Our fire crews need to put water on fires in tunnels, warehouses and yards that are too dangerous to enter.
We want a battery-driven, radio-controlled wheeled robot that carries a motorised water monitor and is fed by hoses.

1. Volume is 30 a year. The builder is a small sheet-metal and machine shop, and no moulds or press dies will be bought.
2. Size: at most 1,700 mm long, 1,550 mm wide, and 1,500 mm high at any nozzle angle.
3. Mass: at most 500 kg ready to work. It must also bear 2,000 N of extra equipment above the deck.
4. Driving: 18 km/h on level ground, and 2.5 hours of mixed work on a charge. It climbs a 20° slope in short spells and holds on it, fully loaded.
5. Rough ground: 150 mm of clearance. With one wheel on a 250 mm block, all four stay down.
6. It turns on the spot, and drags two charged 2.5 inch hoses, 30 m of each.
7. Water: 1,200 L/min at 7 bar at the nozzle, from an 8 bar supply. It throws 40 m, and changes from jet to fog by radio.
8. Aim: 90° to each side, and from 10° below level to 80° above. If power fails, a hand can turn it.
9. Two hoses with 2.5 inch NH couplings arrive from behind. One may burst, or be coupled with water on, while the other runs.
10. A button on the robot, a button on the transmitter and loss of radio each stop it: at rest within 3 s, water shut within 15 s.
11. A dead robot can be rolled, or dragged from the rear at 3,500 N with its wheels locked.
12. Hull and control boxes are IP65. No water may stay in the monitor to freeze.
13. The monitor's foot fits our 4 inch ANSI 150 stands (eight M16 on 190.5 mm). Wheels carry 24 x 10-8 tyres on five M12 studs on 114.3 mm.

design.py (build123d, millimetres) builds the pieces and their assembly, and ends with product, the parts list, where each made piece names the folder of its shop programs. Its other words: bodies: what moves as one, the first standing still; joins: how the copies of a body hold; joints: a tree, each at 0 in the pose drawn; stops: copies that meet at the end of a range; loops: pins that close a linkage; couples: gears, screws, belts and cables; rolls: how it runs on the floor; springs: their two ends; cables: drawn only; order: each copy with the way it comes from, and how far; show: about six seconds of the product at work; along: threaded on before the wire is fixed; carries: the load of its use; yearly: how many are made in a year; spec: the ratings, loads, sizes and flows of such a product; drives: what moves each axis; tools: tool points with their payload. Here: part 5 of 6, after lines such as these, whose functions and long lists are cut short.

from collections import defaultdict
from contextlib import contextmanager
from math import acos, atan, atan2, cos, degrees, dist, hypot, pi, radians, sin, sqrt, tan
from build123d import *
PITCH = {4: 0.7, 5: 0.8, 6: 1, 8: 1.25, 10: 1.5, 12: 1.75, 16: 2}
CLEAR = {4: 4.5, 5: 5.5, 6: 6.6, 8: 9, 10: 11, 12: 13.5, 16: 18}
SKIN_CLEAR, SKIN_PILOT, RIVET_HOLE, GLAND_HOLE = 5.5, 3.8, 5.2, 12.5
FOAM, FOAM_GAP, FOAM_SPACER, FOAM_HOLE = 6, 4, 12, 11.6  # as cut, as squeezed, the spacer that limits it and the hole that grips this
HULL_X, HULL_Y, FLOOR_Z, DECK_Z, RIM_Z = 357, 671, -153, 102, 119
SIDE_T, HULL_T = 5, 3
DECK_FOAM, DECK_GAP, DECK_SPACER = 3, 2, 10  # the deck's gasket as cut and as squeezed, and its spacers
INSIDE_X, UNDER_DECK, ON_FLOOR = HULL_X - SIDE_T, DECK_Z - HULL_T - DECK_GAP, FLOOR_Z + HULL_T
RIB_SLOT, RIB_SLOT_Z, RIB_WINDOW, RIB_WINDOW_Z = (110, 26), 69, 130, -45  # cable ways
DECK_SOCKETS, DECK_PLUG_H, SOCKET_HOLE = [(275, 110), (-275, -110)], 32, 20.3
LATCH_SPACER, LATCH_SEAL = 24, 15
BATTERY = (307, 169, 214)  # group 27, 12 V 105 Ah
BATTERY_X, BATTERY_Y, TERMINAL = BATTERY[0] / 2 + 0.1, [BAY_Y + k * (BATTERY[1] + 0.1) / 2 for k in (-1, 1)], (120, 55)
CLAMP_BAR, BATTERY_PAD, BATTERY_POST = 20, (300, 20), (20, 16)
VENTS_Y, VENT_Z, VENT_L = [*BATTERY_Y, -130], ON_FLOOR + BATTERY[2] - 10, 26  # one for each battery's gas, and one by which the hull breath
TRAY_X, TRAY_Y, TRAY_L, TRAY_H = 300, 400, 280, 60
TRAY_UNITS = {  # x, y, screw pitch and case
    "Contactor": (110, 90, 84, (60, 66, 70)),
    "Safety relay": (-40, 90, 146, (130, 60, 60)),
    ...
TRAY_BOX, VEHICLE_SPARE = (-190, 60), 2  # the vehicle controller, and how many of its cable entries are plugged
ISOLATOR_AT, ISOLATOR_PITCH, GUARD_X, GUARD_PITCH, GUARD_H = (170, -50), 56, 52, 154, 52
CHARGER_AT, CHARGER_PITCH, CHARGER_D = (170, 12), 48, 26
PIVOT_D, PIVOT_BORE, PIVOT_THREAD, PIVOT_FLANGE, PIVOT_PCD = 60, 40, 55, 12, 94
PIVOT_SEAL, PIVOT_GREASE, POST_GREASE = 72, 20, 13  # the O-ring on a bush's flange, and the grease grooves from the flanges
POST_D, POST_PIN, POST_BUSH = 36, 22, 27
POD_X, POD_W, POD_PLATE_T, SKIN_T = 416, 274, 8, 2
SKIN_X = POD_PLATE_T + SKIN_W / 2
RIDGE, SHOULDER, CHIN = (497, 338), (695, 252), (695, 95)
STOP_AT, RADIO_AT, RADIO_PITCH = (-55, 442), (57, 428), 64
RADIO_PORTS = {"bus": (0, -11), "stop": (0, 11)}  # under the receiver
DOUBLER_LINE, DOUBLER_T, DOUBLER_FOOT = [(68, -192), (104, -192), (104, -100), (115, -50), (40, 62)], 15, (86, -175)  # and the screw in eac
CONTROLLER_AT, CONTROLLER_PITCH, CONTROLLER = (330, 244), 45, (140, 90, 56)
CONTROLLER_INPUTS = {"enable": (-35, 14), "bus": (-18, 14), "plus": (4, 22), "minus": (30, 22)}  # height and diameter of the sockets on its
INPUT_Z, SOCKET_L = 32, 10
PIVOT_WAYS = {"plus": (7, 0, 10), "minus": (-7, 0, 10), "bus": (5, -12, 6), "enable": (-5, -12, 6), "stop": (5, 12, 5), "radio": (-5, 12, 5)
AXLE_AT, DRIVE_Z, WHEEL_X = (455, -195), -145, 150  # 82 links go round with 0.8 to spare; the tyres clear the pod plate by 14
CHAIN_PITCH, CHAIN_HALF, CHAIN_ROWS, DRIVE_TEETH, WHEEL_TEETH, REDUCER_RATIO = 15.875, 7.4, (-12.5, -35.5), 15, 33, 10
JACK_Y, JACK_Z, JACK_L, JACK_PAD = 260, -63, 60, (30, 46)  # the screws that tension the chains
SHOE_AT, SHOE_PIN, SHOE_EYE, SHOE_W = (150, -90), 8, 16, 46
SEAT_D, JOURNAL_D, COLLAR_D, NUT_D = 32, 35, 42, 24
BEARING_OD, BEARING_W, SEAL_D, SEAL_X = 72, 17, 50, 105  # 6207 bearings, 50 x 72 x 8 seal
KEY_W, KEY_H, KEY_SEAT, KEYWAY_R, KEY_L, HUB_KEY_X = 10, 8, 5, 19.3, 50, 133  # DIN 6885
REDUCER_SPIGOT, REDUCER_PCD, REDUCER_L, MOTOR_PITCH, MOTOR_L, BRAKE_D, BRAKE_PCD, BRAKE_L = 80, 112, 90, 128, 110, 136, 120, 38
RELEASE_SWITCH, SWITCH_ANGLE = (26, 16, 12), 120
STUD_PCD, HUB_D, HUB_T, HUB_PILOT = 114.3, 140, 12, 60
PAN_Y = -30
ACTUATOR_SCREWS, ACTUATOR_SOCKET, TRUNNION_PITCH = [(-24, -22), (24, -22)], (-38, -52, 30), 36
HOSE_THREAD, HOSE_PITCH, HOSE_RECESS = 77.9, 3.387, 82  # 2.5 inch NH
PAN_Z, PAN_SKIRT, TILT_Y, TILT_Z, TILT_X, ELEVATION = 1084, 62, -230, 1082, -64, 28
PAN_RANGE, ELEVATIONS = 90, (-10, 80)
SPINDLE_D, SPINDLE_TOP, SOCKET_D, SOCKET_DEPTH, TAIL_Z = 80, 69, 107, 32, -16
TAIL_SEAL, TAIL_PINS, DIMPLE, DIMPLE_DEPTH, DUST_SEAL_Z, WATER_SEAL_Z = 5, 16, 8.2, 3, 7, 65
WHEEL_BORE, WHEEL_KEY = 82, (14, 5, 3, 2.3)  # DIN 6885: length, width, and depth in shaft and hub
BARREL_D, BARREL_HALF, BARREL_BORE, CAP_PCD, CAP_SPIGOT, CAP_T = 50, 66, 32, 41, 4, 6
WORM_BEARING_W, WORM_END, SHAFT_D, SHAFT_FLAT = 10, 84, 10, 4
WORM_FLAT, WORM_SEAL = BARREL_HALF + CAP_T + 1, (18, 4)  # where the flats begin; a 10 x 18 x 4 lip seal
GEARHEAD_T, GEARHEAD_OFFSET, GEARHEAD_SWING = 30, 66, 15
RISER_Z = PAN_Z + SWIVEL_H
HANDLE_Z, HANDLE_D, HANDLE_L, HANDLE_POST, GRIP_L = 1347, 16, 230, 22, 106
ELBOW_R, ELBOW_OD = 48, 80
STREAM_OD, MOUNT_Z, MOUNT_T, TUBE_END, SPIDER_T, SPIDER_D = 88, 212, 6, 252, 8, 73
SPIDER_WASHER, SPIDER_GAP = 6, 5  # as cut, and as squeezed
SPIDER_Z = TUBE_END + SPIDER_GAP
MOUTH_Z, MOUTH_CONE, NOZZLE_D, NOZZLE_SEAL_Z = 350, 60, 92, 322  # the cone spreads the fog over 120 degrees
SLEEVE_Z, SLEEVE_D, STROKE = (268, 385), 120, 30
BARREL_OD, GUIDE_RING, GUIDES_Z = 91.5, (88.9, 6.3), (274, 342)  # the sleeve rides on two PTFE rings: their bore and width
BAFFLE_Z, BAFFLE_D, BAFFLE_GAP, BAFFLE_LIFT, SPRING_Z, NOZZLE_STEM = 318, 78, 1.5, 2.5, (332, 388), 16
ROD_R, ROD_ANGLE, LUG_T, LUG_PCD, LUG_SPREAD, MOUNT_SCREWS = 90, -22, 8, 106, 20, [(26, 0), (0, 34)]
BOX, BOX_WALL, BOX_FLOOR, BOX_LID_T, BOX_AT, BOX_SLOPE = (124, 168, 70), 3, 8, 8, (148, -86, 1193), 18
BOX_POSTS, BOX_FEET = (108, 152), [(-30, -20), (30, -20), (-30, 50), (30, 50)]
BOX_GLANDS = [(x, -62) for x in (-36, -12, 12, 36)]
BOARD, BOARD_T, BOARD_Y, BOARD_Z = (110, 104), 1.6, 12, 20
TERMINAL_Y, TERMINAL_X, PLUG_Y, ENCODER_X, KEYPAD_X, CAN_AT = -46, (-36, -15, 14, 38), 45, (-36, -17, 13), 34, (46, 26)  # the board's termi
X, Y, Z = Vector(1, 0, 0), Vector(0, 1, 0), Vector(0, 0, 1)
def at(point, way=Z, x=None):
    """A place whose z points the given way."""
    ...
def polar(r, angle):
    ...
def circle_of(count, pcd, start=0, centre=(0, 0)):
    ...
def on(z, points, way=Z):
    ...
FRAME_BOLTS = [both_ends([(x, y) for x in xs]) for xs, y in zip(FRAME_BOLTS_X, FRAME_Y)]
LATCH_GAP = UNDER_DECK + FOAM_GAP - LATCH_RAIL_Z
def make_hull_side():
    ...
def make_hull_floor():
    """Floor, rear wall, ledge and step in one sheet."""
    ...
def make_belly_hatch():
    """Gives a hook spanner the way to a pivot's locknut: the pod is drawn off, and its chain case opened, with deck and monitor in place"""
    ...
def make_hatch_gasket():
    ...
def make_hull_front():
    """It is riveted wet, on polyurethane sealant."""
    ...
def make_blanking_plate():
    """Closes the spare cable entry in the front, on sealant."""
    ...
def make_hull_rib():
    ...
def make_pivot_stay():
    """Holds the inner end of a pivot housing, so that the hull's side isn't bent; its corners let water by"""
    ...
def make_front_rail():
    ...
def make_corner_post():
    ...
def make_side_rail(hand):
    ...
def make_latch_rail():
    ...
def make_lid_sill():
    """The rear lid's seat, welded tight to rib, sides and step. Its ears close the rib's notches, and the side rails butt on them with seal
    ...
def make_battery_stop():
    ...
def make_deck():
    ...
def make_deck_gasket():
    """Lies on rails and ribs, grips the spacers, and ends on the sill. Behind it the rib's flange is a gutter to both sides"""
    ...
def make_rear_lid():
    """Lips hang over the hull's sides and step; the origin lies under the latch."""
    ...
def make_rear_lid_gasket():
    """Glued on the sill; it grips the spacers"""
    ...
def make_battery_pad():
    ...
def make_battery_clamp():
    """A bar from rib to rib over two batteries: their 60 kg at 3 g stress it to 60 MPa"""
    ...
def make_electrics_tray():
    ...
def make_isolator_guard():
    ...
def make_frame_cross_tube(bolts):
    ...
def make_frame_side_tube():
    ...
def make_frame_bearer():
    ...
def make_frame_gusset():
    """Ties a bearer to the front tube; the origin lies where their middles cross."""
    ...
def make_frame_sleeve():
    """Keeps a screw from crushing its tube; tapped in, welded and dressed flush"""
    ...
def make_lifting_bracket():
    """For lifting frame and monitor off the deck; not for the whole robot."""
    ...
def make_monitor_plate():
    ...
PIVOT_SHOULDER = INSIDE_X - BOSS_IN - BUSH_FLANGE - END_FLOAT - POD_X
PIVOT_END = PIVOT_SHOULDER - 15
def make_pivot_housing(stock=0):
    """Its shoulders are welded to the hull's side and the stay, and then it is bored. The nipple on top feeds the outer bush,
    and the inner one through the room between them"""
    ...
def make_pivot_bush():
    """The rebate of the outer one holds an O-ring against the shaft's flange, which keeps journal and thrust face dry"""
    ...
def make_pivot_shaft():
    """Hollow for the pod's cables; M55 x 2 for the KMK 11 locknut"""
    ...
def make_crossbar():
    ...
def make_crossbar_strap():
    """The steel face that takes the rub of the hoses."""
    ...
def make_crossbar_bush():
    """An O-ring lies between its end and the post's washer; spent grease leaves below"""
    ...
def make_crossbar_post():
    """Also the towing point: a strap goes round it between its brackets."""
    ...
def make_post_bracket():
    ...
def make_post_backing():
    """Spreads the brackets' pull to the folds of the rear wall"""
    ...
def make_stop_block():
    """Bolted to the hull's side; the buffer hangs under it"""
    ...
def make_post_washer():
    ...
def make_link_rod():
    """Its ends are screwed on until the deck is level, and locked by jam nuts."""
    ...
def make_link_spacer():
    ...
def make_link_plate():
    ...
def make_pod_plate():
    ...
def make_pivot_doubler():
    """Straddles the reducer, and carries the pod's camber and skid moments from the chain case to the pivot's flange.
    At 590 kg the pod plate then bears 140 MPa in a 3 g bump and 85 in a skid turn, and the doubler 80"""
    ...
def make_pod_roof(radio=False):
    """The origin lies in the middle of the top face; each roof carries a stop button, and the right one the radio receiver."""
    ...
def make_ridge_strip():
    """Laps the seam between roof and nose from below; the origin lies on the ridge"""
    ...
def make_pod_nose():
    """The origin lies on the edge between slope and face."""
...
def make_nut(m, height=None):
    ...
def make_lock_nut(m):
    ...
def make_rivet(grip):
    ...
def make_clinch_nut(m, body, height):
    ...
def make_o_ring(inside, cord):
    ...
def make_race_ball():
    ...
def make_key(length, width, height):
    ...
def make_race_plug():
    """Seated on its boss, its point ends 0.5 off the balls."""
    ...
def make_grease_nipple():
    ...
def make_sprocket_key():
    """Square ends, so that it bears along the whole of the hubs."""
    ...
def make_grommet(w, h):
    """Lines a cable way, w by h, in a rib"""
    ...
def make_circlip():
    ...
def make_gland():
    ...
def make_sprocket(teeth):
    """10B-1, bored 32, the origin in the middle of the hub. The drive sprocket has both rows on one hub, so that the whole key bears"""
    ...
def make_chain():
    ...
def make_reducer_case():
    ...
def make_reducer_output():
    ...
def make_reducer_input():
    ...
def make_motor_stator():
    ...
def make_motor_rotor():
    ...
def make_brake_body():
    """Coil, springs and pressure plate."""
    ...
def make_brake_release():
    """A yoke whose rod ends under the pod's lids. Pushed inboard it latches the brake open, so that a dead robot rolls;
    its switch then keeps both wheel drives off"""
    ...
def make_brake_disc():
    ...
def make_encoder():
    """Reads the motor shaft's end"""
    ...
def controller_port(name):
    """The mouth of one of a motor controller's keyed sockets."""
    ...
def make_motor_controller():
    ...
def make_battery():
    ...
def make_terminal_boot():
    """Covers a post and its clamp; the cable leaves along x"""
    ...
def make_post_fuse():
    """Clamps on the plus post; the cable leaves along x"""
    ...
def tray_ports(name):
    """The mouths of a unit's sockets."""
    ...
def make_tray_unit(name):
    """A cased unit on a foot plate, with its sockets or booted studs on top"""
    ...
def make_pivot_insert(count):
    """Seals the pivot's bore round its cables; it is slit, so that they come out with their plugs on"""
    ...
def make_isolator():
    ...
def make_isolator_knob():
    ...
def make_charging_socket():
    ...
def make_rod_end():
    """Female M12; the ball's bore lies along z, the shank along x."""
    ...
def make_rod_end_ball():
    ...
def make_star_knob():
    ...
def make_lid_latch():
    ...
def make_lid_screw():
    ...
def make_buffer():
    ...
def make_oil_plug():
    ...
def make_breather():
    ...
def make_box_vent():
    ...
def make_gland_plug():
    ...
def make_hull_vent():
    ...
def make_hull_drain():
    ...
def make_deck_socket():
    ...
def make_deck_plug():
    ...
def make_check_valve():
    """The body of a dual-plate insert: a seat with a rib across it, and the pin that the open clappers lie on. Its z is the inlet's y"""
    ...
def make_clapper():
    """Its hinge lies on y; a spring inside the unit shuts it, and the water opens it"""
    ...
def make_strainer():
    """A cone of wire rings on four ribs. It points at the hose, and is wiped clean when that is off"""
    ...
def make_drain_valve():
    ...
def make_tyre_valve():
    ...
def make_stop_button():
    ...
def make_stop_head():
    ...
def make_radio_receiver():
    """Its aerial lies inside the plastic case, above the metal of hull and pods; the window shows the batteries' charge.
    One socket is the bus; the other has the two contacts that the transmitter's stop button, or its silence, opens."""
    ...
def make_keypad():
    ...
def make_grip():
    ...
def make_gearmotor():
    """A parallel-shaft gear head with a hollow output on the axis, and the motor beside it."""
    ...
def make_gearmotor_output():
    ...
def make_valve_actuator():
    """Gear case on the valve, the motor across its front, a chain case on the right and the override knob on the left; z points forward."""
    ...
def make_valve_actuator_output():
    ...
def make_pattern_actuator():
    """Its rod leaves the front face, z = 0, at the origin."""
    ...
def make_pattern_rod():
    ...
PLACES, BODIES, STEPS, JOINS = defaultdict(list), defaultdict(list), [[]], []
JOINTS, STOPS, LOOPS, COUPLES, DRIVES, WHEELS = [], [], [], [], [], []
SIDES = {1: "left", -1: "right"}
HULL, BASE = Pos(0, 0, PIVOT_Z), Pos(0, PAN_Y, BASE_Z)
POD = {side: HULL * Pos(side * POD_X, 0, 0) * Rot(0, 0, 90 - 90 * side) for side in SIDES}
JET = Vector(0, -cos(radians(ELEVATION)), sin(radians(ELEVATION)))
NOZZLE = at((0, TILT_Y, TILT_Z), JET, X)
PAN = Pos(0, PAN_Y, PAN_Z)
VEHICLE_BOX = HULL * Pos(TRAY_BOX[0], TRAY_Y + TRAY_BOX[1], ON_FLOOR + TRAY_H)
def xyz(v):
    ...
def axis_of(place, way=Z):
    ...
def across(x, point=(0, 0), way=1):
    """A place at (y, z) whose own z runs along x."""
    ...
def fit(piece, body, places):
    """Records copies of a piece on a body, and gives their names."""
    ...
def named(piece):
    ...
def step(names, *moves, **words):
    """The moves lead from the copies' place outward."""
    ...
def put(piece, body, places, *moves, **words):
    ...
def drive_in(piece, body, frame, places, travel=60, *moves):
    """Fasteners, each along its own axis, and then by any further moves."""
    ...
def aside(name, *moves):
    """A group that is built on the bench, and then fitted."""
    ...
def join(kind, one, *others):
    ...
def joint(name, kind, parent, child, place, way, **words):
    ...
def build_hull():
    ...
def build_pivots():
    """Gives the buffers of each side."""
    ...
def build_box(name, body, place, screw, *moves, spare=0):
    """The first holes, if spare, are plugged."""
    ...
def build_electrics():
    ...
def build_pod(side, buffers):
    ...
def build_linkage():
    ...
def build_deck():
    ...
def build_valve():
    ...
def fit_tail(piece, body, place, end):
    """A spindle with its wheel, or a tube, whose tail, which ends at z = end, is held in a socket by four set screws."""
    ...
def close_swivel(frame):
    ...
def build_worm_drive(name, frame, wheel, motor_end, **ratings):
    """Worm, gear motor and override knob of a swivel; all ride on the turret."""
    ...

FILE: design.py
def build_monitor():
    joint("pan", "hinge", "hull", "turret", PAN, Z, range=[-PAN_RANGE, PAN_RANGE])
    joint("tilt", "hinge", "turret", "nozzle", TILT, -X, range=[angle - ELEVATION for angle in ELEVATIONS])
    fit_tail("Spindle", "hull", PAN, TAIL_Z)
    put("Water seal", "hull", PAN * Pos(0, 0, WATER_SEAL_Z), Z * 30)
    with aside("waterway", Z * 150):
        riser = put("Riser", "turret", RISER)
        bend = put("Return bend", "turret", RETURN, -X * 30)
        join("weld", riser, bend, put("Pan housing", "turret", PAN, -Z * 30))
        join("weld", bend, put("Tilt housing", "turret", TILT, X * 30))
        for housing, frame in (("Pan housing-1", PAN), ("Tilt housing-1", TILT)):
            join("press", housing, put("Race ring", "turret", frame, -axis_of(frame) * 130))
            put("Dust seal", "turret", frame * Pos(0, 0, DUST_SEAL_Z), -axis_of(frame) * 90)
    close_swivel(PAN)
    drive_in("Drain valve", "turret", RETURN, [DRAIN], 30)
    spindle_place = NOZZLE * ELBOW_SOCKETS[0] * Pos(0, 0, -TILT_X)
    with aside("outlet", X * 80, -Y * 200):
        put("Outlet elbow", "nozzle", NOZZLE)
        fit_tail("Spindle", "nozzle", spindle_place, TAIL_Z)
        put("Water seal", "nozzle", spindle_place * Pos(0, 0, WATER_SEAL_Z), -X * 30)
    close_swivel(TILT)
    pan_wheel, tilt_wheel = named("Worm wheel")
    build_worm_drive("tilt", TILT, tilt_wheel, 1, rated=65, peak=85, speed=10)  # 50:1 at 43%; the peaks are at the bridges' 3.2 A
    build_worm_drive("pan", PAN, pan_wheel, 0, rated=40, peak=53, speed=24)
    drive_in("Set screw M6x8", "turret", RISER, LAMP_HOLES, 20)
    handle = at((0, PAN_Y, HANDLE_Z), X)
    bar = put("Handle bar", "turret", handle, X * 150)
    drive_in("Set screw M6x8", "turret", RISER, [Pos(0, 0, HANDLE_Z - RISER_Z + HANDLE_D / 2 + 8)])
    join("press", bar, *drive_in("Grip", "turret", Pos(0, PAN_Y, HANDLE_Z), [across(s * (HANDLE_POST / 2 + 1), way=s) for s in SIDES], 120))
    put("Box shelf", "turret", BOX_PLACE, X * 100)
    drive_in("Button screw M6x12", "turret", Location(), [at(p, X) for p in SHELF_SCREWS])
    up = axis_of(BOX_PLACE)
    build_box("monitor controller", "turret", BOX_PLACE, "Cap screw M5x20", up * 50)
    drive_in("Lock nut M5", "turret", BOX_PLACE, on(-HULL_T, BOX_FEET, -Z), 12)


def build_nozzle():
    level = lambda z: NOZZLE * Rot(0, 0, ROD_ANGLE) * Pos(0, 0, z)
    fit_tail("Stream tube", "nozzle", NOZZLE, ELBOW_R)
    put("Spider seal", "nozzle", level(SPIDER_SEAL), JET * 20)
    rod = level(MOUNT_Z) * Pos(ROD_R, 0, 0)
    with aside("pattern drive", JET * 70):
        put("Actuator mount", "nozzle", level(MOUNT_Z))
        parts = step(fit("Pattern actuator", "nozzle", rod) + fit("Pattern rod", "sleeve", rod), -JET * 90)
        drive_in("Button screw M6x16", "nozzle", rod, on(MOUNT_T, MOUNT_SCREWS))
    put("Spider washer", "nozzle", level(TUBE_END - (SPIDER_WASHER - SPIDER_GAP) / 2), JET * 20)
    with aside("stem", JET * 30):
        put("Spider", "nozzle", level(SPIDER_Z))
        stem = put("Nozzle stem", "nozzle", NOZZLE, JET * 20)
        drive_in("Button screw M10x20", "nozzle", level(SPIDER_Z), [Rot(180, 0, 0)])
    put("Nozzle barrel", "nozzle", NOZZLE, JET * 190)
    put("Sleeve seal", "nozzle", level(NOZZLE_SEAL_Z), JET * 80)
    put("Guide ring", "nozzle", [level(z - GUIDE_RING[1] / 2) for z in GUIDES_Z], in_place="opened")
    baffle = put("Baffle", "baffle", NOZZLE, JET * 80)
    put("Baffle spring", "nozzle", level(SPRING_Z[0]), JET * 70)
    cap = put("Spring cap", "nozzle", level(SPRING_Z[1]), JET * 20)
    drive_in("Button screw M10x20", "nozzle", level(SPRING_Z[1] + 6), [Location()])
    with aside("sleeve", JET * 160):
        join("glue", put("Pattern sleeve", "sleeve", level(0)), put("Bumper", "sleeve", NOZZLE, JET * 80))
        put("Sleeve lug", "sleeve", level(SLEEVE_Z[0] - LUG_T), -JET * 20)
        drive_in("Cap screw M5x16", "sleeve", level(SLEEVE_Z[0] - LUG_T), on(0, LUG_SCREWS, -Z))
    drive_in("Lock nut M8", "sleeve", level(SLEEVE_Z[0]), on(0, [(ROD_R, 0)]), 150)
    joint("pattern", "slide", "nozzle", "sleeve", level(SLEEVE_Z[0]), -JET, range=[0, STROKE])
    joint("baffle", "slide", "nozzle", "baffle", level(BAFFLE_Z), JET, range=[0, BAFFLE_LIFT], holds_by="load")
    STOPS.extend({"joint": "baffle", "at": lift, "between": [baffle, other]} for lift, other in ((0, stem), (BAFFLE_LIFT, cap)))
    DRIVES.append({"joint": "pattern", "by": parts, "rated": 400, "peak": 600, "speed": 5})


build_hull()
for pod_side, pod_buffers in build_pivots().items():
    build_pod(pod_side, pod_buffers)
build_electrics()
build_deck()
build_linkage()
build_valve()
build_monitor()
build_nozzle()


# ---------------------------------------------------------------- cables inside the hull and pods

# 48 V, 200 A: four batteries in series > 300 A fuse on the post > 200 A fuse > isolator > contactor > both motor controllers > return bar, 35 and 25 mm2.
#   Each motor controller feeds its motor (3 x 16 mm2, 150 A peak) and its brake (24 V, 1.3 A), and reads its encoder (5 V) and the brake release's switch.
#   With that switch open it gives no current and opens its ready contact, so neither side drives while a brake is latched off; the transmitter shows why.
# 48 V, 30 A: the fuse block's two ways, 6 mm2: from the charging socket to the isolator's battery side, and from its other side to the converter.
# 24 V, 20 A: the converter's two fused outputs, 4 A to the CAN hub and 16 A (2.5 mm2) to the branch fuses. These feed the safety relay's contacts by 1 mm2:
#   7.5 A for the monitor board, 3 A for the valve actuator, and 2 A for the relay itself, the enables and the contactor's coil.
# CAN, 250 kbit/s: the hub joins radio receiver, vehicle board, both motor controllers, valve actuator and monitor board, and feeds the logic of the first four.
#   The bus is a star with arms under 3 m. The hub holds its only termination, 60 ohm; no node has one.
#   Vehicle board: sends the wheels' speeds over the bus. One bridge resets the safety relay, and the thin cores of that cable bring back its state.
#   Monitor board: three bridges of 0.2 ohm, limited to 3.2 A, for pan, tilt and pattern; each motor's cable also carries its encoder.
# Stop: two channels run from the safety relay through both buttons and through the radio receiver's stop contacts, in series, and back.
#   The relay's stop plug takes the cables of both pods, and joins them in series.
#   Either button, the transmitter's stop button or 0.5 s of radio silence opens them, and the relay cuts all six drives, as a stop of category 1, with no board involved.
#   At once it cuts the monitor board and both motor controllers' enables: each ramps down by itself at 0.3 g, 1.7 s from full speed, and the valve runs shut.
#   After 2 s it drops the contactor (coil 0.5 A), and the brakes close on wheels at rest. After 15 s it cuts the valve actuator (2 A).
#   It resets only while both ready contacts, which come back in the enable cables, are closed.


def route(body, frame, *points):
    """Points of a cable on one body; a second triple is the way it runs there."""
    return [(body, (frame * Pos(*p[:3])).position, axis_of(frame, Vector(p[3:])) if len(p) > 3 else None) for p in points]


def cable(d, points, finish="black rubber"):
    through = []
    for k, (body, place, way) in enumerate(points):
        if way is None:
            way = sum(((b[1] - a[1]).normalized() for a, b in zip(points[max(k - 1, 0):], points[max(k, 1):k + 2])), Vector())
        through.append([body, xyz(place), xyz(way.normalized())])
    return {"d": d, "finish": finish, "through": through}


def in_hull(*points):
    return route("hull", HULL, *points)


def in_pod(side, *points):
    return route(f"{SIDES[side]} pod", POD[side], *points)


def back(points):
    """The same points, run through the other way."""
    return [(body, place, None if way is None else -way) for body, place, way in reversed(points)]


def into_pod(side, name):
    """From the rear bay through the ribs' windows and the pivot's insert."""
    y, z, _ = PIVOT_WAYS[name]
    x, level = side * BATTERY_X + 2.5 * y, RIB_WINDOW_Z + 10 + 2.5 * z
    return in_hull((x, 195, level, 0, -1, 0), (x, 70, level, 0, -1, 0)) + in_pod(side, (PIVOT_END - 10, y, z, 1, 0, 0), (POD_PLATE_T + DOUBLER_T + 10, y, z, 1, 0, 0), (80 - z, 2 * y + 15, z + 60))


def controller(side, name):
    return route(f"{SIDES[side]} pod", POD[side] * across(POD_PLATE_T, CONTROLLER_AT) * controller_port(name), (0, 0, 0, 0, 0, 1))


def to_controller(side, name, start, finish="black rubber"):
    rise = in_pod(side, (44, 150, CONTROLLER_AT[1] + CONTROLLER_INPUTS[name][0] - 25))
    return cable(PIVOT_WAYS[name][2], start + into_pod(side, name) + rise + back(controller(side, name)), finish)


def terminal(name, dx, dy, dz, *way):
    x, y, *_ = TRAY_UNITS[name]
    return in_hull((x + dx, TRAY_Y + y + dy, ON_FLOOR + TRAY_H + dz, *way))


def port(name, which, *onward):
    """Up out of a socket on the tray, and on through the hull."""
    return terminal(name, *tray_ports(name)[which], 0, 0, 1) + in_hull(*onward)


def gland(body, box, k):
    """From one of the board's terminals out through its gland."""
    return route(body, box, (TERMINAL_X[k], BOARD_Y + TERMINAL_Y - 4, BOARD_Z + 6, 0, -1, 0), (*BOX_GLANDS[k], BOX_WALL + 3, 0, 0, -1), (*BOX_GLANDS[k], -23, 0, 0, -1))


def signal_leads(body, box, spare=0):
    """The thin cores of the cables go on to the board's plugs, and so does the keypad's tail."""
    plugs, low = [(x, PLUG_Y) for x in ENCODER_X] + [CAN_AT], BOARD_Z + 8
    leads = [[(gx, gy, BOX_FLOOR + 1, 0, 0, 1), (gx, gy + 25, low + 28, 0, 1, 0), (x, BOARD_Y + y - 20, low + 28, 0, 1, 0), (x, BOARD_Y + y, low, 0, 0, -1)] for (gx, gy), (x, y) in zip(BOX_GLANDS, plugs)]
    leads.append([(KEYPAD_X, BOARD_Y + PLUG_Y, z) for z in (low, BOX_TOP)])
    return [cable(2.5, route(body, box, *points)) for points in leads[spare:]]


def radio_port(name):
    return in_pod(-1, (SKIN_X + RADIO_AT[0] + RADIO_PORTS[name][0], RADIO_AT[1] + RADIO_PORTS[name][1], RIDGE[1] - SOCKET_L, 0, 0, 1))


POST_Z, POST_R, (OUTER_POST, INNER_POST) = ON_FLOOR + BATTERY[2] + BATTERY_POST[1] / 2, BATTERY_POST[0] / 2, (BATTERY_X + s * TERMINAL[0] for s in (1, -1))
FRONT_POSTS, REAR_POSTS = BATTERY_Y[0] + TERMINAL[1], BATTERY_Y[1] - TERMINAL[1]
PLUS, WORLD, (MONITOR_SOCKET, VALVE_SOCKET) = "red rubber", Location(), DECK_SOCKETS
CABLES = [cable(12, in_hull((s * OUTER_POST, FRONT_POSTS + POST_R, POST_Z), (s * OUTER_POST, REAR_POSTS - POST_R, POST_Z))) for s in SIDES] + [
    cable(12, in_hull((POST_R - INNER_POST, FRONT_POSTS, POST_Z), (INNER_POST - POST_R, FRONT_POSTS, POST_Z))),
    cable(12, in_hull((INNER_POST, REAR_POSTS + 6 * POST_R, POST_Z), (INNER_POST, -185, RIB_SLOT_Z + 2, 0, 1, 0), (INNER_POST, 190, RIB_SLOT_Z, 0, 1, 0), (150, 300, 45)) + back(port("Fuse holder", "supply")), PLUS),
    cable(12, in_hull((-INNER_POST, REAR_POSTS + POST_R, POST_Z), (-INNER_POST, -185, RIB_SLOT_Z + 2, 0, 1, 0), (-INNER_POST, 190, RIB_SLOT_Z, 0, 1, 0), (40, 255, 30), (135, 265, 15)) + back(port("Return bar", "battery"))),
    cable(12, port("Fuse holder", "load", (250, 390, 15), (200, 520, -35), (184, HULL_Y - 61, ISOLATOR_AT[1], 0, 1, 0)), PLUS),
    cable(12, port("Contactor", "supply", (150, 525, 40, 0.5, 1, 0), (170, 562, -2, 0, 0, -1), (156, HULL_Y - 61, ISOLATOR_AT[1], 0, 1, 0)), PLUS),
    cable(5, in_hull((156, HULL_Y - 53, ISOLATOR_AT[1] - 7, 0, 0, -1), (175, 590, -78)) + terminal("Fuse block", -10, 20, 15, 0, -1, 0), PLUS),
    cable(5, port("Converter", "plus", (45, 345, -10), (110, 400, -55), (195, 450, -72)) + terminal("Fuse block", -10, -20, 15, 0, 1, 0), PLUS),
    cable(5, in_hull((191, HULL_Y - 53, ISOLATOR_AT[1], 1, 0, 0), (235, 590, -65)) + terminal("Fuse block", 10, 20, 15, 0, -1, 0), PLUS),
    cable(5, terminal("Fuse block", 10, -20, 15, 0, -1, 0) + in_hull((280, 470, -50), (280, 545, -10), (205, 590, 10), (CHARGER_AT[0] + 6, HULL_Y - 43, CHARGER_AT[1], 0, 1, 0)), PLUS),
    cable(5, port("Return bar", "charger", (275, 285, -25), (305, 400, -10), (290, 545, 5), (195, 585, 22), (CHARGER_AT[0] - 6, HULL_Y - 43, CHARGER_AT[1], 0, 1, 0))),
    cable(5, port("Converter", "minus", (100, 295, -12)) + back(port("Return bar", "converter"))),
    cable(6, port("Converter", "hub", (-80, 300, -8)) + back(port("CAN hub", "supply"))),
    cable(6, port("Converter", "fuses", (-25, 355, -2)) + back(port("Branch fuses", "supply"))),
    *(cable(5, port("Branch fuses", way, (x, 445, 10)) + back(port("Safety relay", inlet))) for way, inlet, x in (("valve", "valve in", -35), ("monitor", "monitor in", -14), ("relay", "supply", 6))),
    cable(6, gland("hull", VEHICLE_BOX, 3) + back(port("CAN hub", "board", (-200, 255, -25, 0, -1, 0), (-205, 222, -60, 0, 0, -1), (-200, 222, -100, 0, 0, -1), (-180, 260, -128, 0.3, 1, 0), (-154, 374, -136, 0, 1, 0)))),
    cable(6, gland("hull", VEHICLE_BOX, 2) + back(port("Safety relay", "board", (-95, 535, 10, 0, 1, 0), (-110, 585, -70, 0, 0, -1), (-130, 545, -130, -0.5, -1, 0), (-178, 422, -136, 0, -1, 0)))),
    cable(6, port("Safety relay", "contactor", (30, 505, 2, 1, 0, 0), (55, 510, -18, 0, 0, -1)) + terminal("Contactor", -30, 22, 48, 1, 0, 0)),
    cable(5, port("Safety relay", "stop", (-85, 430, 25), (-125, 280, 10)) + into_pod(-1, "stop") + in_pod(-1, (70, 150, 150), (80, 380, 190), (SKIN_X + STOP_AT[0] - 4, STOP_AT[1], RIDGE[1] - 48, 0, 0, 1))),
    cable(5, terminal("Safety relay", -43, -12, 70, 0, 0, 1) + in_hull((-70, 445, 52), (60, 325, 50), (108, 260, 37)) + into_pod(1, "stop") + in_pod(1, (70, 150, 150), (80, 380, 190), (SKIN_X + STOP_AT[0], STOP_AT[1], RIDGE[1] - 48, 0, 0, 1))),
    cable(5, in_pod(-1, (SKIN_X + STOP_AT[0] + 4, STOP_AT[1], RIDGE[1] - 48, 0, 0, -1), (SKIN_X, STOP_AT[1], RIDGE[1] - 85, 1, 0, 0)) + radio_port("stop")),
    cable(5, port("CAN hub", "radio", (-220, 255, -2)) + into_pod(-1, "radio") + in_pod(-1, (82, 150, 150), (130, 360, 185)) + radio_port("bus")),
    to_controller(1, "bus", port("CAN hub", "left", (-140, 255, -25), (0, 235, -60), (135, 232, -65))),
    to_controller(-1, "bus", port("CAN hub", "right", (-205, 268, -15), (-160, 240, -45))),
    to_controller(1, "enable", port("Safety relay", "left", (-20, 455, 36), (70, 330, 38), (120, 250, -5), (135, 225, -50))),
    to_controller(-1, "enable", port("Safety relay", "right", (-75, 430, 12), (-135, 310, 22), (-160, 245, -15), (-165, 222, -52))),
    to_controller(1, "minus", port("Return bar", "left", (180, 252, -20))),
    to_controller(-1, "minus", port("Return bar", "right", (125, 258, -20), (0, 245, -35), (-125, 240, -38))),
]
for side in SIDES:
    CABLES += [
        to_controller(side, "plus", port("Contactor", "load", (side * 35 + 70, 440, 42), (side * 130, 290, -5)), PLUS),
        cable(16, controller(side, "motor") + in_pod(side, (145, 215, 220), (158, 35, 70), (158, 0, DRIVE_Z + 99, 0, 0, -1))),
        cable(5, controller(side, "brake") + in_pod(side, (200, 230, 240), (255, 70, 20), (264, 38, DRIVE_Z + 45, 0, 0, -1), (246, 35, DRIVE_Z + 25, -1, 0, 0))),
        cable(5, controller(side, "encoder") + in_pod(side, (225, 250, 215), (256, 30, 20), (256, 0, DRIVE_Z + 22, 0, 0, -1))),
        cable(5, controller(side, "release") + in_pod(side, (215, 300, 250), (250, 120, 120), (252, -30, 0)) + route(f"{SIDES[side]} pod", PLACES["Brake"][side < 0] * ON_SWITCH, (0, 0, RELEASE_SWITCH[2] / 2, -1, 0, 0))),
        *(cable(8, in_hull((side * (BATTERY[0] - 5), y, VENT_Z), (side * (HULL_X - VENT_L), y, VENT_Z)), "clear") for y in BATTERY_Y),  # the batteries' gas hoses
    ]
for source, lane, to_valve, to_monitor in (("CAN hub", -4, [(-165, 250, 2)], [(-110, 268, 15), (150, 240, -5)]), ("Safety relay", 4, [(-68, 455, 36), (-95, 300, 30)], [(20, 455, 26), (95, 320, 28), (165, 255, 22)])):
    CABLES += [
        cable(6, port(source, "valve", *to_valve, (-112, 190, lane - 20, 0, -1, 0), (-112, 70, lane - 20, 0, -1, 0), (-170, lane - 70, lane - 10), (VALVE_SOCKET[0], VALVE_SOCKET[1] + lane, DECK_Z - 16, 0, 0, 1))),
        cable(6, port(source, "monitor", *to_monitor, (192, 180, lane - 20, 0, -1, 0), (235, lane + 120, lane + 5), (MONITOR_SOCKET[0], MONITOR_SOCKET[1] + lane, DECK_Z - 16, 0, 0, 1))),
    ]
CABLES += signal_leads("hull", VEHICLE_BOX, VEHICLE_SPARE) + signal_leads("turret", BOX_PLACE)
PAN_MOTOR, TILT_MOTOR = (PLACES[f"{name} gearmotor"][0] * Pos(*polar(GEARHEAD_OFFSET, GEARHEAD_SWING), GEARHEAD_T + 122) for name in ("Pan", "Tilt"))
CABLES += [
    cable(6, in_hull((*VALVE_SOCKET, DECK_Z + DECK_PLUG_H, 0, 0, 1), (-255, -135, 187), (-190, -215, 160), (-100, -250, 152), (-45, -195, 162)) + route("hull", PLACES["Valve actuator"][0], (*ACTUATOR_SOCKET, 0, 1, 0))),
    # The monitor's cable hangs free from its plug on the deck, in a loop that reaches both ends of the pan.
    cable(6, in_hull((*MONITOR_SOCKET, DECK_Z + DECK_PLUG_H, 0, 0, 1), (295, 45, 200), (295, -60, 170), (272, -150, 190), (244, -145, 300), (215, -135, 430), (150, -105, 484), (75, -85, 500, -1, -0.6, 0))
          + route("turret", WORLD, (90, -135, 1040, 1, -0.2, 0.2), (170, -168, 1075), (184, -166, 1145)) + back(gland("turret", BOX_PLACE, 3))),
    cable(6, gland("turret", BOX_PLACE, 1) + route("turret", WORLD, (136, -185, 1168, 0, -1, 0), (140, -262, 1168, 0, -1, 0)) + route("turret", PAN_MOTOR, (0, -8, 38, 0, -1, 0), (0, -16, 0, 0, 0, -1))),
    cable(6, gland("turret", BOX_PLACE, 0) + route("turret", WORLD, (85, -165, 1165, -1, 0, 0), (-10, -125, 1165), (-52, -85, 1145), (-74, -10, 1095), (-85, 40, 1105)) + route("turret", TILT_MOTOR, (0, 0, 35), (0, 0, 0, 0, 0, -1))),
    cable(6, gland("turret", BOX_PLACE, 2) + route("turret", WORLD, (163, -172, 1120), (140, -190, 1055), (95, -215, 1040, -0.6, -1, 0)) + route("nozzle", NOZZLE, (95, -70, 70, 0.1, 0.2, 1)) + route("nozzle", PLACES["Pattern actuator"][0], (18, -5, -54, 0, 0, 1))),
]


def copies(piece, shape):
    return [place * shape for place in PLACES[piece]]


if __name__ == "__main__":
    assembly = Compound(children=[
        *copies("Hull floor", make_hull_floor()),  # Hull floor
        *copies("Hull side", make_hull_side()),  # Hull side
        *copies("Hull front", make_hull_front()),  # Hull front
        *copies("Hull rib", make_hull_rib()),  # Hull rib
        *copies("Pivot stay", make_pivot_stay()),  # Pivot stay
        *copies("Front rail", make_front_rail()),  # Front rail
        *copies("Corner post", make_corner_post()),  # Corner post
        *copies("Side rail left", make_side_rail(1)),  # Side rail left
        *copies("Side rail right", make_side_rail(-1)),  # Side rail right
        *copies("Latch rail", make_latch_rail()),  # Latch rail
        *copies("Lid sill", make_lid_sill()),  # Lid sill
        *copies("Battery stop", make_battery_stop()),  # Battery stop
        *copies("Electrics tray", make_electrics_tray()),  # Electrics tray
        *copies("Blanking plate", make_blanking_plate()),  # Blanking plate
        *copies("Deck", make_deck()),  # Deck
        *copies("Deck gasket", make_deck_gasket()),  # Deck gasket
        *copies("Belly hatch", make_belly_hatch()),  # Belly hatch
        *copies("Hatch gasket", make_hatch_gasket()),  # Hatch gasket
        *copies("Rear lid", make_rear_lid()),  # Rear lid
        *copies("Rear lid gasket", make_rear_lid_gasket()),  # Rear lid gasket
        *copies("Battery pad", make_battery_pad()),  # Battery pad
        *copies("Battery clamp", make_battery_clamp()),  # Battery clamp
        *copies("Isolator guard", make_isolator_guard()),  # Isolator guard
        *copies("Frame front tube", make_frame_cross_tube(FRAME_BOLTS[0])),  # Frame front tube
        *copies("Frame cross tube", make_frame_cross_tube(FRAME_BOLTS[1])),  # Frame cross tube
        *copies("Frame side tube", make_frame_side_tube()),  # Frame side tube
        *copies("Frame bearer", make_frame_bearer()),  # Frame bearer
        *copies("Frame gusset", make_frame_gusset()),  # Frame gusset
        *copies("Frame sleeve", make_frame_sleeve()),  # Frame sleeve
        *copies("Lifting bracket", make_lifting_bracket()),  # Lifting bracket
        *copies("Monitor plate", make_monitor_plate()),  # Monitor plate
        *copies("Pivot housing", make_pivot_housing()),  # Pivot housing

        *copies("Pivot bush", make_pivot_bush()),  # Pivot bush
        *copies("Pivot shaft", make_pivot_shaft()),  # Pivot shaft
        *copies("Crossbar", make_crossbar()),  # Crossbar
        *copies("Crossbar strap", make_crossbar_strap()),  # Crossbar strap
        *copies("Crossbar bush", make_crossbar_bush()),  # Crossbar bush
        *copies("Crossbar post", make_crossbar_post()),  # Crossbar post
        *copies("Post bracket", make_post_bracket()),  # Post bracket
        *copies("Post backing", make_post_backing()),  # Post backing
        *copies("Stop block", make_stop_block()),  # Stop block
        *copies("Post washer", make_post_washer()),  # Post washer
        *copies("Link rod", make_link_rod()),  # Link rod
        *copies("Link spacer", make_link_spacer()),  # Link spacer
        *copies("Link plate", make_link_plate()),  # Link plate
        *copies("Pod plate", make_pod_plate()),  # Pod plate
        *copies("Pivot doubler", make_pivot_doubler()),  # Pivot doubler
        *copies("Pod roof left", make_pod_roof()),  # Pod roof left
        *copies("Pod roof right", make_pod_roof(radio=True)),  # Pod roof right
        *copies("Ridge strip", make_ridge_strip()),  # Ridge strip
        *copies("Pod nose", make_pod_nose()),  # Pod nose
        *copies("Nose cover", make_nose_cover()),  # Nose cover
        *copies("Wheel liner", make_wheel_liner()),  # Wheel liner
        *copies("Keel floor", make_keel_floor()),  # Keel floor
        *copies("Side panel", make_side_panel()),  # Side panel
        *copies("Side cover", make_side_cover()),  # Side cover
        *copies("Pod lid", make_pod_lid()),  # Pod lid
        *copies("Pod lid gasket", make_pod_lid_gasket()),  # Pod lid gasket
        *copies("Chain case", make_chain_case()),  # Chain case
        *copies("Case seal", make_case_seal()),  # Case seal
        *copies("Chain shoe", make_chain_shoe()),  # Chain shoe
        *copies("Shoe pad", make_shoe_pad()),  # Shoe pad
        *copies("Axle", make_axle()),  # Axle
        *copies("Axle housing", make_axle_housing()),  # Axle housing
        *copies("Axle spacer", make_axle_spacer()),  # Axle spacer
        *copies("Wheel hub", make_wheel_hub()),  # Wheel hub
        *copies("Outer rim", make_outer_rim()),  # Outer rim
        *copies("Inner rim", make_inner_rim()),  # Inner rim
        *copies("Valve body", make_valve_body()),  # Valve body
        *copies("Base gasket", make_base_gasket()),  # Base gasket
        *copies("Port gasket", make_port_gasket()),  # Port gasket
        *copies("Main ball", make_main_ball()),  # Main ball
        *copies("Main seat", make_main_seat()),  # Main seat
        *copies("Main stem", make_main_stem()),  # Main stem
        *copies("Trunnion", make_trunnion()),  # Trunnion
        *copies("Neck", make_neck()),  # Neck
        *copies("Inlet body left", make_inlet_body(1)),  # Inlet body left
        *copies("Inlet body right", make_inlet_body(-1)),  # Inlet body right
        *copies("Gate ball", make_gate_ball()),  # Gate ball
        *copies("Gate seat", make_gate_seat()),  # Gate seat
        *copies("Gate stem", make_gate_stem()),  # Gate stem
        *copies("Bonnet", make_bonnet()),  # Bonnet
        *copies("Gate lever", make_gate_lever()),  # Gate lever
        *copies("Inlet tail", make_inlet_tail()),  # Inlet tail
        *copies("Hose swivel", make_hose_swivel()),  # Hose swivel
        *copies("Branch cap", make_branch_cap()),  # Branch cap
        *copies("Pan housing", make_swivel_housing(PAN_SKIRT)),  # Pan housing
        *copies("Tilt housing", make_swivel_housing()),  # Tilt housing
        *copies("Race ring", make_race_ring()),  # Race ring
        *copies("Spindle", make_spindle()),  # Spindle
        *copies("Worm wheel", make_worm_wheel()),  # Worm wheel
        *copies("Worm", make_worm()),  # Worm
        *copies("Worm cap open", make_worm_cap()),  # Worm cap open
        *copies("Worm cap blind", make_worm_cap(blind=True)),  # Worm cap blind
        *copies("Override knob", make_knob()),  # Override knob
        *copies("Knob tube", make_knob_tube()),  # Knob tube
        *copies("Knob shaft", make_knob_shaft()),  # Knob shaft
        *copies("Riser", make_riser()),  # Riser
        *copies("Return bend", make_return_bend()),  # Return bend
        *copies("Outlet elbow", make_outlet_elbow()),  # Outlet elbow
        *copies("Handle bar", make_handle_bar()),  # Handle bar
        *copies("Stream tube", make_stream_tube()),  # Stream tube
        *copies("Nozzle barrel", make_nozzle_barrel()),  # Nozzle barrel
        *copies("Spider", make_spider()),  # Spider
        *copies("Spider washer", make_spider_washer()),  # Spider washer
        *copies("Nozzle stem", make_nozzle_stem()),  # Nozzle stem
        *copies("Baffle", make_baffle()),  # Baffle
        *copies("Baffle spring", make_baffle_spring()),  # Baffle spring
        *copies("Spring cap", make_spring_cap()),  # Spring cap
        *copies("Pattern sleeve", make_pattern_sleeve()),  # Pattern sleeve
        *copies("Bumper", make_bumper()),  # Bumper
        *copies("Actuator mount", make_actuator_mount()),  # Actuator mount
        *copies("Sleeve lug", make_sleeve_lug()),  # Sleeve lug
        *copies("Box shelf", make_box_shelf()),  # Box shelf
        *copies("Controller box", make_controller_box()),  # Controller box
        *copies("Box gasket", make_box_gasket()),  # Box gasket
        *copies("Box lid", make_box_lid()),  # Box lid
        *copies("Controller board", make_controller_board()),  # Controller board
        *copies("Tyre", make_tyre()),  # Tyre
        *copies("Tyre valve", make_tyre_valve()),  # Tyre valve
        *copies("Battery", make_battery()),  # Battery
        *copies("Terminal boot", make_terminal_boot()),  # Terminal boot
        *copies("Post fuse", make_post_fuse()),  # Post fuse
        *copies("Motor stator", make_motor_stator()),  # Motor stator
        *copies("Motor rotor", make_motor_rotor()),  # Motor rotor
        *copies("Reducer", make_reducer_case()),  # Reducer
        *copies("Reducer output", make_reducer_output()),  # Reducer output
        *copies("Reducer input", make_reducer_input()),  # Reducer input
        *copies("Brake", make_brake_body()),  # Brake
        *copies("Brake disc", make_brake_disc()),  # Brake disc
        *copies("Brake release", make_brake_release()),  # Brake release
        *copies("Encoder", make_encoder()),  # Encoder
        *copies("Motor controller", make_motor_controller()),  # Motor controller
        *copies("Drive sprocket", make_sprocket(DRIVE_TEETH)),  # Drive sprocket
        *copies("Wheel sprocket", make_sprocket(WHEEL_TEETH)),  # Wheel sprocket
        *copies("Chain", make_chain()),  # Chain
        *copies("Bearing 6207 inner ring", make_ring(JOURNAL_D, 47, 0, BEARING_W)),  # Bearing 6207 inner ring
        *copies("Bearing 6207 outer ring", make_ring(47.1, BEARING_OD, 0, BEARING_W)),  # Bearing 6207 outer ring
        *copies("Axle seal", make_ring(SEAL_D, BEARING_OD, 0, 8)),  # Axle seal
        *copies("Worm seal", make_ring(SHAFT_D - 0.02, WORM_SEAL[0] + 0.1, 0, WORM_SEAL[1])),  # Worm seal
        *copies("Sprocket key", make_sprocket_key()),  # Sprocket key
        *copies("Hub key", make_key(KEY_L, KEY_W, KEY_H)),  # Hub key
        *copies("Wheel key", make_key(*WHEEL_KEY[:2], WHEEL_KEY[1])),  # Wheel key
        *copies("Circlip", make_circlip()),  # Circlip
        *copies("Shoe pin", make_ring(0, SHOE_PIN, 0, 55)),  # Shoe pin
        *copies("Pivot locknut", make_ring(PIVOT_THREAD, 75, 0, 13)),  # Pivot locknut
        *copies("Hub nut", make_nut(NUT_D, 12)),  # Hub nut
        *copies("Buffer", make_buffer()),  # Buffer
        *copies("Oil plug", make_oil_plug()),  # Oil plug
        *copies("Lid spacer", make_ring(CLEAR[6], FOAM_SPACER, 0, FOAM_GAP)),  # Lid spacer
        *copies("Latch spacer", make_ring(8.4, LATCH_SPACER, 0, LATCH_GAP)),  # Latch spacer
        *copies("Deck spacer", make_ring(SKIN_CLEAR, DECK_SPACER, 0, DECK_GAP)),  # Deck spacer
        *copies("Lever washer", make_ring(6.4, 18, 0, 1.6)),  # Lever washer
        *copies("Slot grommet", make_grommet(*RIB_SLOT)),  # Slot grommet
        *copies("Window grommet", make_grommet(RIB_WINDOW, RIB_WINDOW)),  # Window grommet
        *copies("Hose gasket", make_ring(65, HOSE_RECESS, 0, 4.8)),  # Hose gasket
        *copies("Check valve", make_check_valve()),  # Check valve
        *copies("Clapper", make_clapper()),  # Clapper
        *copies("Strainer", make_strainer()),  # Strainer
        *copies("Guide ring", make_ring(GUIDE_RING[0], NOZZLE_D - 0.1, 0, GUIDE_RING[1])),  # Guide ring
        *copies("Rod end", make_rod_end()),  # Rod end
        *copies("Rod end ball", make_rod_end_ball()),  # Rod end ball
        *copies("Clinch nut M8", make_clinch_nut(8, 12.7, 5.5)),  # Clinch nut M8
        *copies("Star knob", make_star_knob()),  # Star knob
        *copies("Lid latch", make_lid_latch()),  # Lid latch
        *copies("Lid screw", make_lid_screw()),  # Lid screw
        *copies("Breather", make_breather()),  # Breather
        *copies("Box vent", make_box_vent()),  # Box vent
        *copies("Gland plug", make_gland_plug()),  # Gland plug
        *copies("Hull vent", make_hull_vent()),  # Hull vent
        *copies("Hull drain", make_hull_drain()),  # Hull drain
        *copies("Deck socket", make_deck_socket()),  # Deck socket
        *copies("Deck plug", make_deck_plug()),  # Deck plug
        *copies("Pivot insert left", make_pivot_insert(5)),  # Pivot insert left
        *copies("Pivot insert right", make_pivot_insert(6)),  # Pivot insert right
        *copies("Drain valve", make_drain_valve()),  # Drain valve
        *copies("Contactor", make_tray_unit("Contactor")),  # Contactor
        *copies("Fuse holder", make_tray_unit("Fuse holder")),  # Fuse holder
        *copies("Fuse block", make_tray_unit("Fuse block")),  # Fuse block
        *copies("Branch fuses", make_tray_unit("Branch fuses")),  # Branch fuses
        *copies("Charging socket", make_charging_socket()),  # Charging socket
        *copies("Converter", make_tray_unit("Converter")),  # Converter
        *copies("Safety relay", make_tray_unit("Safety relay")),  # Safety relay
        *copies("CAN hub", make_tray_unit("CAN hub")),  # CAN hub
        *copies("Return bar", make_tray_unit("Return bar")),  # Return bar
        *copies("Radio receiver", make_radio_receiver()),  # Radio receiver
        *copies("Isolator", make_isolator()),  # Isolator
        *copies("Isolator knob", make_isolator_knob()),  # Isolator knob
        *copies("Stop button", make_stop_button()),  # Stop button
        *copies("Stop button head", make_stop_head()),  # Stop button head
        *copies("Stop button nut", make_nut(22, 6)),  # Stop button nut
        *copies("Keypad", make_keypad()),  # Keypad
        *copies("Grip", make_grip()),  # Grip
        *copies("Pan gearmotor", make_gearmotor()),  # Pan gearmotor
        *copies("Pan gearmotor output", make_gearmotor_output()),  # Pan gearmotor output
        *copies("Tilt gearmotor", make_gearmotor()),  # Tilt gearmotor
        *copies("Tilt gearmotor output", make_gearmotor_output()),  # Tilt gearmotor output
        *copies("Valve actuator", make_valve_actuator()),  # Valve actuator
        *copies("Valve actuator output", make_valve_actuator_output()),  # Valve actuator output
        *copies("Pattern actuator", make_pattern_actuator()),  # Pattern actuator
        *copies("Pattern rod", make_pattern_rod()),  # Pattern rod
        *copies("Bearing 6201 inner ring", make_ring(12, 18.4, 0, WORM_BEARING_W)),  # Bearing 6201 inner ring
        *copies("Bearing 6201 outer ring", make_ring(18.5, BARREL_BORE, 0, WORM_BEARING_W)),  # Bearing 6201 outer ring
        *copies("Race ball", make_race_ball()),  # Race ball
        *copies("Race plug", make_race_plug()),  # Race plug
        *copies("Grease nipple", make_grease_nipple()),  # Grease nipple
        *copies("Gland", make_gland()),  # Gland
        *copies("Gland nut", make_nut(12, 6)),  # Gland nut
        *copies("Breather nut", make_nut(20, 10)),  # Breather nut
        *copies("Socket nut", make_nut(20, 10)),  # Socket nut
        *copies("Hub washer", make_ring(25, 44, 0, 4)),  # Hub washer
        *copies("Washer M10", make_ring(10.5, 20, 0, 2)),  # Washer M10
        *copies("Washer M12", make_ring(13, 24, 0, 2.5)),  # Washer M12
        *copies("Sealing washer", make_ring(5.3, 10, 0, 1)),  # Sealing washer
        *copies("Sealing washer M6", make_ring(6.4, 12, 0, 1.6)),  # Sealing washer M6
        *copies("Jam nut", make_nut(12, 6)),  # Jam nut
        *copies("Nut M10", make_nut(10)),  # Nut M10
        *copies("Lock nut M5", make_lock_nut(5)),  # Lock nut M5
        *copies("Lock nut M8", make_lock_nut(8)),  # Lock nut M8
        *copies("Lock nut M12", make_lock_nut(12)),  # Lock nut M12
        *copies("Lock nut M16", make_lock_nut(16)),  # Lock nut M16
        *copies("Clinch nut M6", make_clinch_nut(6, 11, 4)),  # Clinch nut M6
        *copies("Rivet 5x6", make_rivet(6)),  # Rivet 5x6
        *copies("Rivet 5x8", make_rivet(8)),  # Rivet 5x8
        *copies("Skin screw", make_tapping_screw(4.8, 13)),  # Skin screw
        *copies("Long skin screw", make_tapping_screw(4.8, 16)),  # Long skin screw
        *copies("Box screw", make_tapping_screw(3.5, 16)),  # Box screw
        *copies("Board screw", make_tapping_screw(2.9, 9.5)),  # Board screw
        *copies("Pivot seal", make_o_ring(PIVOT_SEAL, 3)),  # Pivot seal
        *copies("Post seal", make_o_ring(POST_PIN, 2)),  # Post seal
        *copies("Latch seal", make_o_ring(LATCH_SEAL, 2)),  # Latch seal
        *copies("Swivel seal", make_o_ring(79, 3)),  # Swivel seal
        *copies("Gate stem seal", make_o_ring(10.5, 2)),  # Gate stem seal
        *copies("Branch seal", make_o_ring(45, 3)),  # Branch seal
        *copies("Stem seal", make_o_ring(16.5, 2)),  # Stem seal
        *copies("Neck seal", make_o_ring(95, 3)),  # Neck seal
        *copies("Water seal", make_o_ring(75, 3)),  # Water seal
        *copies("Dust seal", make_o_ring(106, 3)),  # Dust seal
        *copies("Spider seal", make_o_ring(69.5, 2)),  # Spider seal
        *copies("Sleeve seal", make_o_ring(87, 3)),  # Sleeve seal
        *copies("Bolt M8x35", make_hex_bolt(8, 35)),  # Bolt M8x35
        *copies("Bolt M12x40", make_hex_bolt(12, 40)),  # Bolt M12x40
        *copies("Bolt M12x50", make_hex_bolt(12, 50)),  # Bolt M12x50
        *copies("Button screw M4x8", make_button_screw(4, 8)),  # Button screw M4x8
        *copies("Button screw M6x12", make_button_screw(6, 12)),  # Button screw M6x12
        *copies("Button screw M6x16", make_button_screw(6, 16)),  # Button screw M6x16
        *copies("Button screw M6x20", make_button_screw(6, 20)),  # Button screw M6x20
        *copies("Button screw M8x16", make_button_screw(8, 16)),  # Button screw M8x16
        *copies("Button screw M8x20", make_button_screw(8, 20)),  # Button screw M8x20
        *copies("Button screw M8x45", make_button_screw(8, 45)),  # Button screw M8x45
        *copies("Button screw M8x60", make_button_screw(8, 60)),  # Button screw M8x60
        *copies("Button screw M10x8", make_button_screw(10, 8)),  # Button screw M10x8
        *copies("Button screw M10x20", make_button_screw(10, 20)),  # Button screw M10x20
        *copies("Cap screw M4x12", make_cap_screw(4, 12)),  # Cap screw M4x12
        *copies("Cap screw M4x16", make_cap_screw(4, 16)),  # Cap screw M4x16
        *copies("Cap screw M4x40", make_cap_screw(4, 40)),  # Cap screw M4x40
        *copies("Cap screw M4x45", make_cap_screw(4, 45)),  # Cap screw M4x45
        *copies("Cap screw M5x12", make_cap_screw(5, 12)),  # Cap screw M5x12
        *copies("Cap screw M5x16", make_cap_screw(5, 16)),  # Cap screw M5x16
        *copies("Cap screw M5x20", make_cap_screw(5, 20)),  # Cap screw M5x20
        *copies("Cap screw M6x35", make_cap_screw(6, 35)),  # Cap screw M6x35
        *copies("Cap screw M6x50", make_cap_screw(6, 50)),  # Cap screw M6x50
        *copies("Cap screw M8x8", make_cap_screw(8, 8)),  # Cap screw M8x8
        *copies("Cap screw M8x16", make_cap_screw(8, 16)),  # Cap screw M8x16
        *copies("Cap screw M8x20", make_cap_screw(8, 20)),  # Cap screw M8x20
        *copies("Cap screw M8x35", make_cap_screw(8, 35)),  # Cap screw M8x35
        *copies("Cap screw M16x60", make_cap_screw(16, 60)),  # Cap screw M16x60
        *copies("Set screw M5x8", make_set_screw(5, 8)),  # Set screw M5x8
        *copies("Set screw M6x8", make_set_screw(6, 8)),  # Set screw M6x8
        *copies("Set screw M8x16", make_set_screw(8, 16)),  # Set screw M8x16
        *copies("Set screw M10x60", make_set_screw(10, JACK_L)),  # Set screw M10x60
    ])

ORANGE, BLACK, SILVER, GREY, RED, ANODISED = "#f47a10 paint", "#26262a paint", "#b4b8b8 paint", "#44464c plastic", "#c8201c plastic", "black anodised"
SHEET, SECTION, ALLOY, CASTING = "aluminium 5052-H32", "aluminium 6063-T6", "aluminium 6061-T6", "aluminium A356"
STEEL, SHAFT, STAINLESS, BRONZE, ACETAL = "mild steel S235", "alloy steel 42CrMo4", "stainless steel 303", "phosphor bronze", "acetal (POM)"
MOTOR, REDUCER, BRAKE = "brushless motor 48 V 3 kW 3500 rpm, 27 N m peak, IP65", "planetary reducer 10:1, 300 N m peak", "spring-applied brake 24 V 30 W, 16 N m, with latching hand release and its monitoring switch, IP65"
PAN_DRIVE, TILT_DRIVE = (f"gear motor 24 V 60 W input, {rating}, hollow shaft, with absolute multi-turn encoder, IP67" for rating in ("15:1, 1.9 N m at 200 rpm", "25:1, 3.1 N m at 120 rpm"))
VALVE_DRIVE, PATTERN_DRIVE = "quarter-turn worm valve actuator 24 V 40 W, 60 N m, with CAN and override knob, IP67", f"linear actuator 24 V 15 W, 400 N, {STROKE} mm, with Hall encoder and limit switches, IP67"
CHECK_VALVE = "dual-plate insert check valve for a 64 bore, 16 bar, with springs and EPDM seat"


def female(d, pitch, z0, z1, centre=(0, 0)):
    return {"male": False, "d": d, "pitch": pitch, "from": [*centre, z0], "to": [*centre, z1]}


def male(d, pitch, z0, z1):
    return {**female(d, pitch, z0, z1), "male": True}


def tapped(m, z0, z1, centres):
    return [female(m, PITCH[m], z0, z1, centre) for centre in centres]


def made(name, material, finish, *threads):
    return {"folder": name.lower().replace(" ", "_"), "material": material, "finish": finish, **({"threads": list(threads)} if threads else {})}


def unit(name, material, grams, finish, *threads, **words):
    return {"bought": name, "material": material, "grams": grams, "finish": finish, **({"threads": list(threads)} if threads else {}), **words}


MADE = {
    "Hull floor": (SHEET, ORANGE),
    "Hull side": (SHEET, ORANGE),
    "Hull front": (SHEET, ORANGE),
    "Hull rib": (SHEET, ORANGE),
    "Pivot stay": (SHEET, ORANGE),
    "Front rail": (SECTION, ORANGE),
    "Corner post": (SECTION, ORANGE),
    "Side rail left": (SECTION, ORANGE),
    "Side rail right": (SECTION, ORANGE),
    "Latch rail": (SECTION, ORANGE),
    "Lid sill": (SHEET, ORANGE),
    "Battery stop": (SECTION, ORANGE),
    "Electrics tray": (SHEET, ORANGE),
    "Blanking plate": (SHEET, ORANGE),
    "Deck": (SHEET, ORANGE),
    "Deck gasket": ("foam", "black rubber"),
    "Belly hatch": (SHEET, ORANGE),
    "Hatch gasket": ("rubber EPDM", "black rubber"),
    "Rear lid": (SHEET, ORANGE),
    "Rear lid gasket": ("foam", "black rubber"),
    "Battery pad": ("foam", "black rubber"),
    "Battery clamp": (ALLOY, "aluminium"),
    "Isolator guard": (STEEL, BLACK),
    "Frame front tube": (SECTION, BLACK),
    "Frame cross tube": (SECTION, BLACK),
    "Frame side tube": (SECTION, BLACK),
    "Frame bearer": (SECTION, BLACK),
    "Frame gusset": (SHEET, BLACK),
    "Frame sleeve": (SECTION, BLACK),
    "Lifting bracket": (SHEET, BLACK),
    "Monitor plate": (ALLOY, BLACK),
    "Pivot housing": (ALLOY, ORANGE),
    "Pivot bush": (BRONZE, "bronze"),
    "Pivot shaft": (SHAFT, "zinc steel", male(PIVOT_THREAD, 2, PIVOT_END, PIVOT_SHOULDER - 3.5)),
    "Crossbar": (ALLOY, ANODISED),
    "Crossbar strap": (STEEL, BLACK),
    "Crossbar bush": (BRONZE, "bronze"),
    "Crossbar post": (SHAFT, BLACK),
    "Post bracket": (ALLOY, ANODISED),
    "Post backing": (ALLOY, "aluminium"),
    "Stop block": (ALLOY, ANODISED),
    "Post washer": (STEEL, BLACK),
    "Link rod": (ALLOY, ANODISED),
    "Link spacer": (STAINLESS, "stainless steel"),
    "Link plate": (STEEL, BLACK),
    "Pod plate": (ALLOY, BLACK),
    "Pivot doubler": (ALLOY, ANODISED),
    "Pod roof left": (SHEET, ORANGE),
    "Pod roof right": (SHEET, ORANGE),
    "Ridge strip": (SHEET, ORANGE),
    "Pod nose": (SHEET, ORANGE),
    "Nose cover": (SHEET, ORANGE),
    "Wheel liner": (SHEET, BLACK),
    "Keel floor": (SHEET, BLACK),
    "Side panel": (SHEET, ORANGE),
    "Side cover": (SHEET, ORANGE),
    "Pod lid": (SHEET, ORANGE),
    "Pod lid gasket": ("foam", "black rubber"),
    "Chain case": (CASTING, BLACK, *({"male": False, "d": 10, "pitch": PITCH[10], "from": [x, y, z], "to": [x, y - 17, z]} for x, y, z in JACKS)),
    "Chain shoe": (ACETAL, "white plastic"),
    "Shoe pad": (SHAFT, "blackened steel"),
    "Axle": (SHAFT, "blackened steel"),
    "Axle housing": (ALLOY, ANODISED),
    "Axle spacer": (STEEL, "steel"),
    "Wheel hub": ("aluminium 7075-T6", ANODISED, *tapped(12, 0, -HUB_T, circle_of(5, STUD_PCD))),
    "Outer rim": (SHEET, BLACK),
    "Inner rim": (SHEET, BLACK),
    "Valve body": (CASTING, SILVER),
    "Base gasket": ("rubber EPDM", "black rubber"),
    "Port gasket": ("rubber EPDM", "black rubber"),
    "Main ball": (ALLOY, ANODISED),
    "Main seat": ("PTFE", "white plastic"),
    "Main stem": (STAINLESS, "stainless steel"),
    "Trunnion": (STAINLESS, "stainless steel"),
    "Neck": (ALLOY, ANODISED),
    "Inlet body left": (CASTING, SILVER),
    "Inlet body right": (CASTING, SILVER),
    "Gate ball": (ALLOY, ANODISED),
    "Gate seat": ("PTFE", "white plastic"),
    "Gate stem": (STAINLESS, "stainless steel"),
    "Bonnet": (ALLOY, ANODISED),
    "Gate lever": (ALLOY, ANODISED),
    "Inlet tail": (ALLOY, ANODISED),
    "Hose swivel": (ALLOY, ANODISED),
    "Branch cap": (ALLOY, ANODISED),
    "Pan housing": (CASTING, SILVER),
    "Tilt housing": (CASTING, SILVER),
    "Race ring": (ALLOY, ANODISED),
    "Spindle": (ALLOY, ANODISED),
    "Worm wheel": (BRONZE, "bronze"),
    "Worm": (STAINLESS, "stainless steel"),
    "Worm cap open": (ALLOY, ANODISED),
    "Worm cap blind": (ALLOY, ANODISED),
    "Override knob": (ALLOY, ANODISED),
    "Knob tube": (ALLOY, ANODISED),
    "Knob shaft": (STAINLESS, "stainless steel"),
    "Riser": (CASTING, SILVER),
    "Return bend": (CASTING, SILVER),
    "Outlet elbow": (CASTING, SILVER),
    "Handle bar": (ALLOY, "aluminium"),
    "Stream tube": (ALLOY, ANODISED, male(HOSE_THREAD, HOSE_PITCH, BARREL_Z + 5, TUBE_END - 13)),
    "Nozzle barrel": (ALLOY, ANODISED, female(HOSE_THREAD, HOSE_PITCH, BARREL_Z, TUBE_END - 15)),
    "Spider": ("stainless steel 304", "stainless steel"),
    "Spider washer": ("rubber EPDM", "black rubber"),
    "Nozzle stem": (STAINLESS, "stainless steel"),
    "Baffle": (ALLOY, ANODISED),
    "Baffle spring": ("stainless steel 304", "stainless steel"),
    "Spring cap": (ALLOY, ANODISED),
    "Pattern sleeve": (ALLOY, ANODISED),
    "Bumper": ("PA12", "black plastic"),
    "Actuator mount": (ALLOY, ANODISED),
    "Sleeve lug": (ALLOY, ANODISED),
    "Box shelf": ("structural steel S355", SILVER),
    "Controller box": ("PA12", GREY),
    "Box gasket": ("foam", "black rubber"),
    "Box lid": ("PA12", GREY),
    "Controller board": ("FR4", "green plastic"),
}
UNITS = {
    "Tyre": unit("amphibious tyre 24 x 10-8 with inner tube", "rubber", 8000, "black rubber"),
    "Tyre valve": unit("tube valve TR13", "rubber", 8, "black rubber"),
    "Battery": unit("sealed lead battery 12 V 105 Ah with central degassing", "ABS", 30000, "dark grey plastic"),
    "Terminal boot": unit("insulating boot for a battery post", "rubber EPDM", 12, "black rubber"),
    "Post fuse": unit("covered battery post clamp with 300 A 58 V fuse", "PA6", 140, RED),
    "Motor stator": unit(MOTOR, "aluminium", 6000, BLACK, *tapped(6, MOTOR_L, MOTOR_L - 14, circle_of(3, BRAKE_PCD, 90))),
    "Motor rotor": unit(MOTOR, "steel", 3000, "steel"),
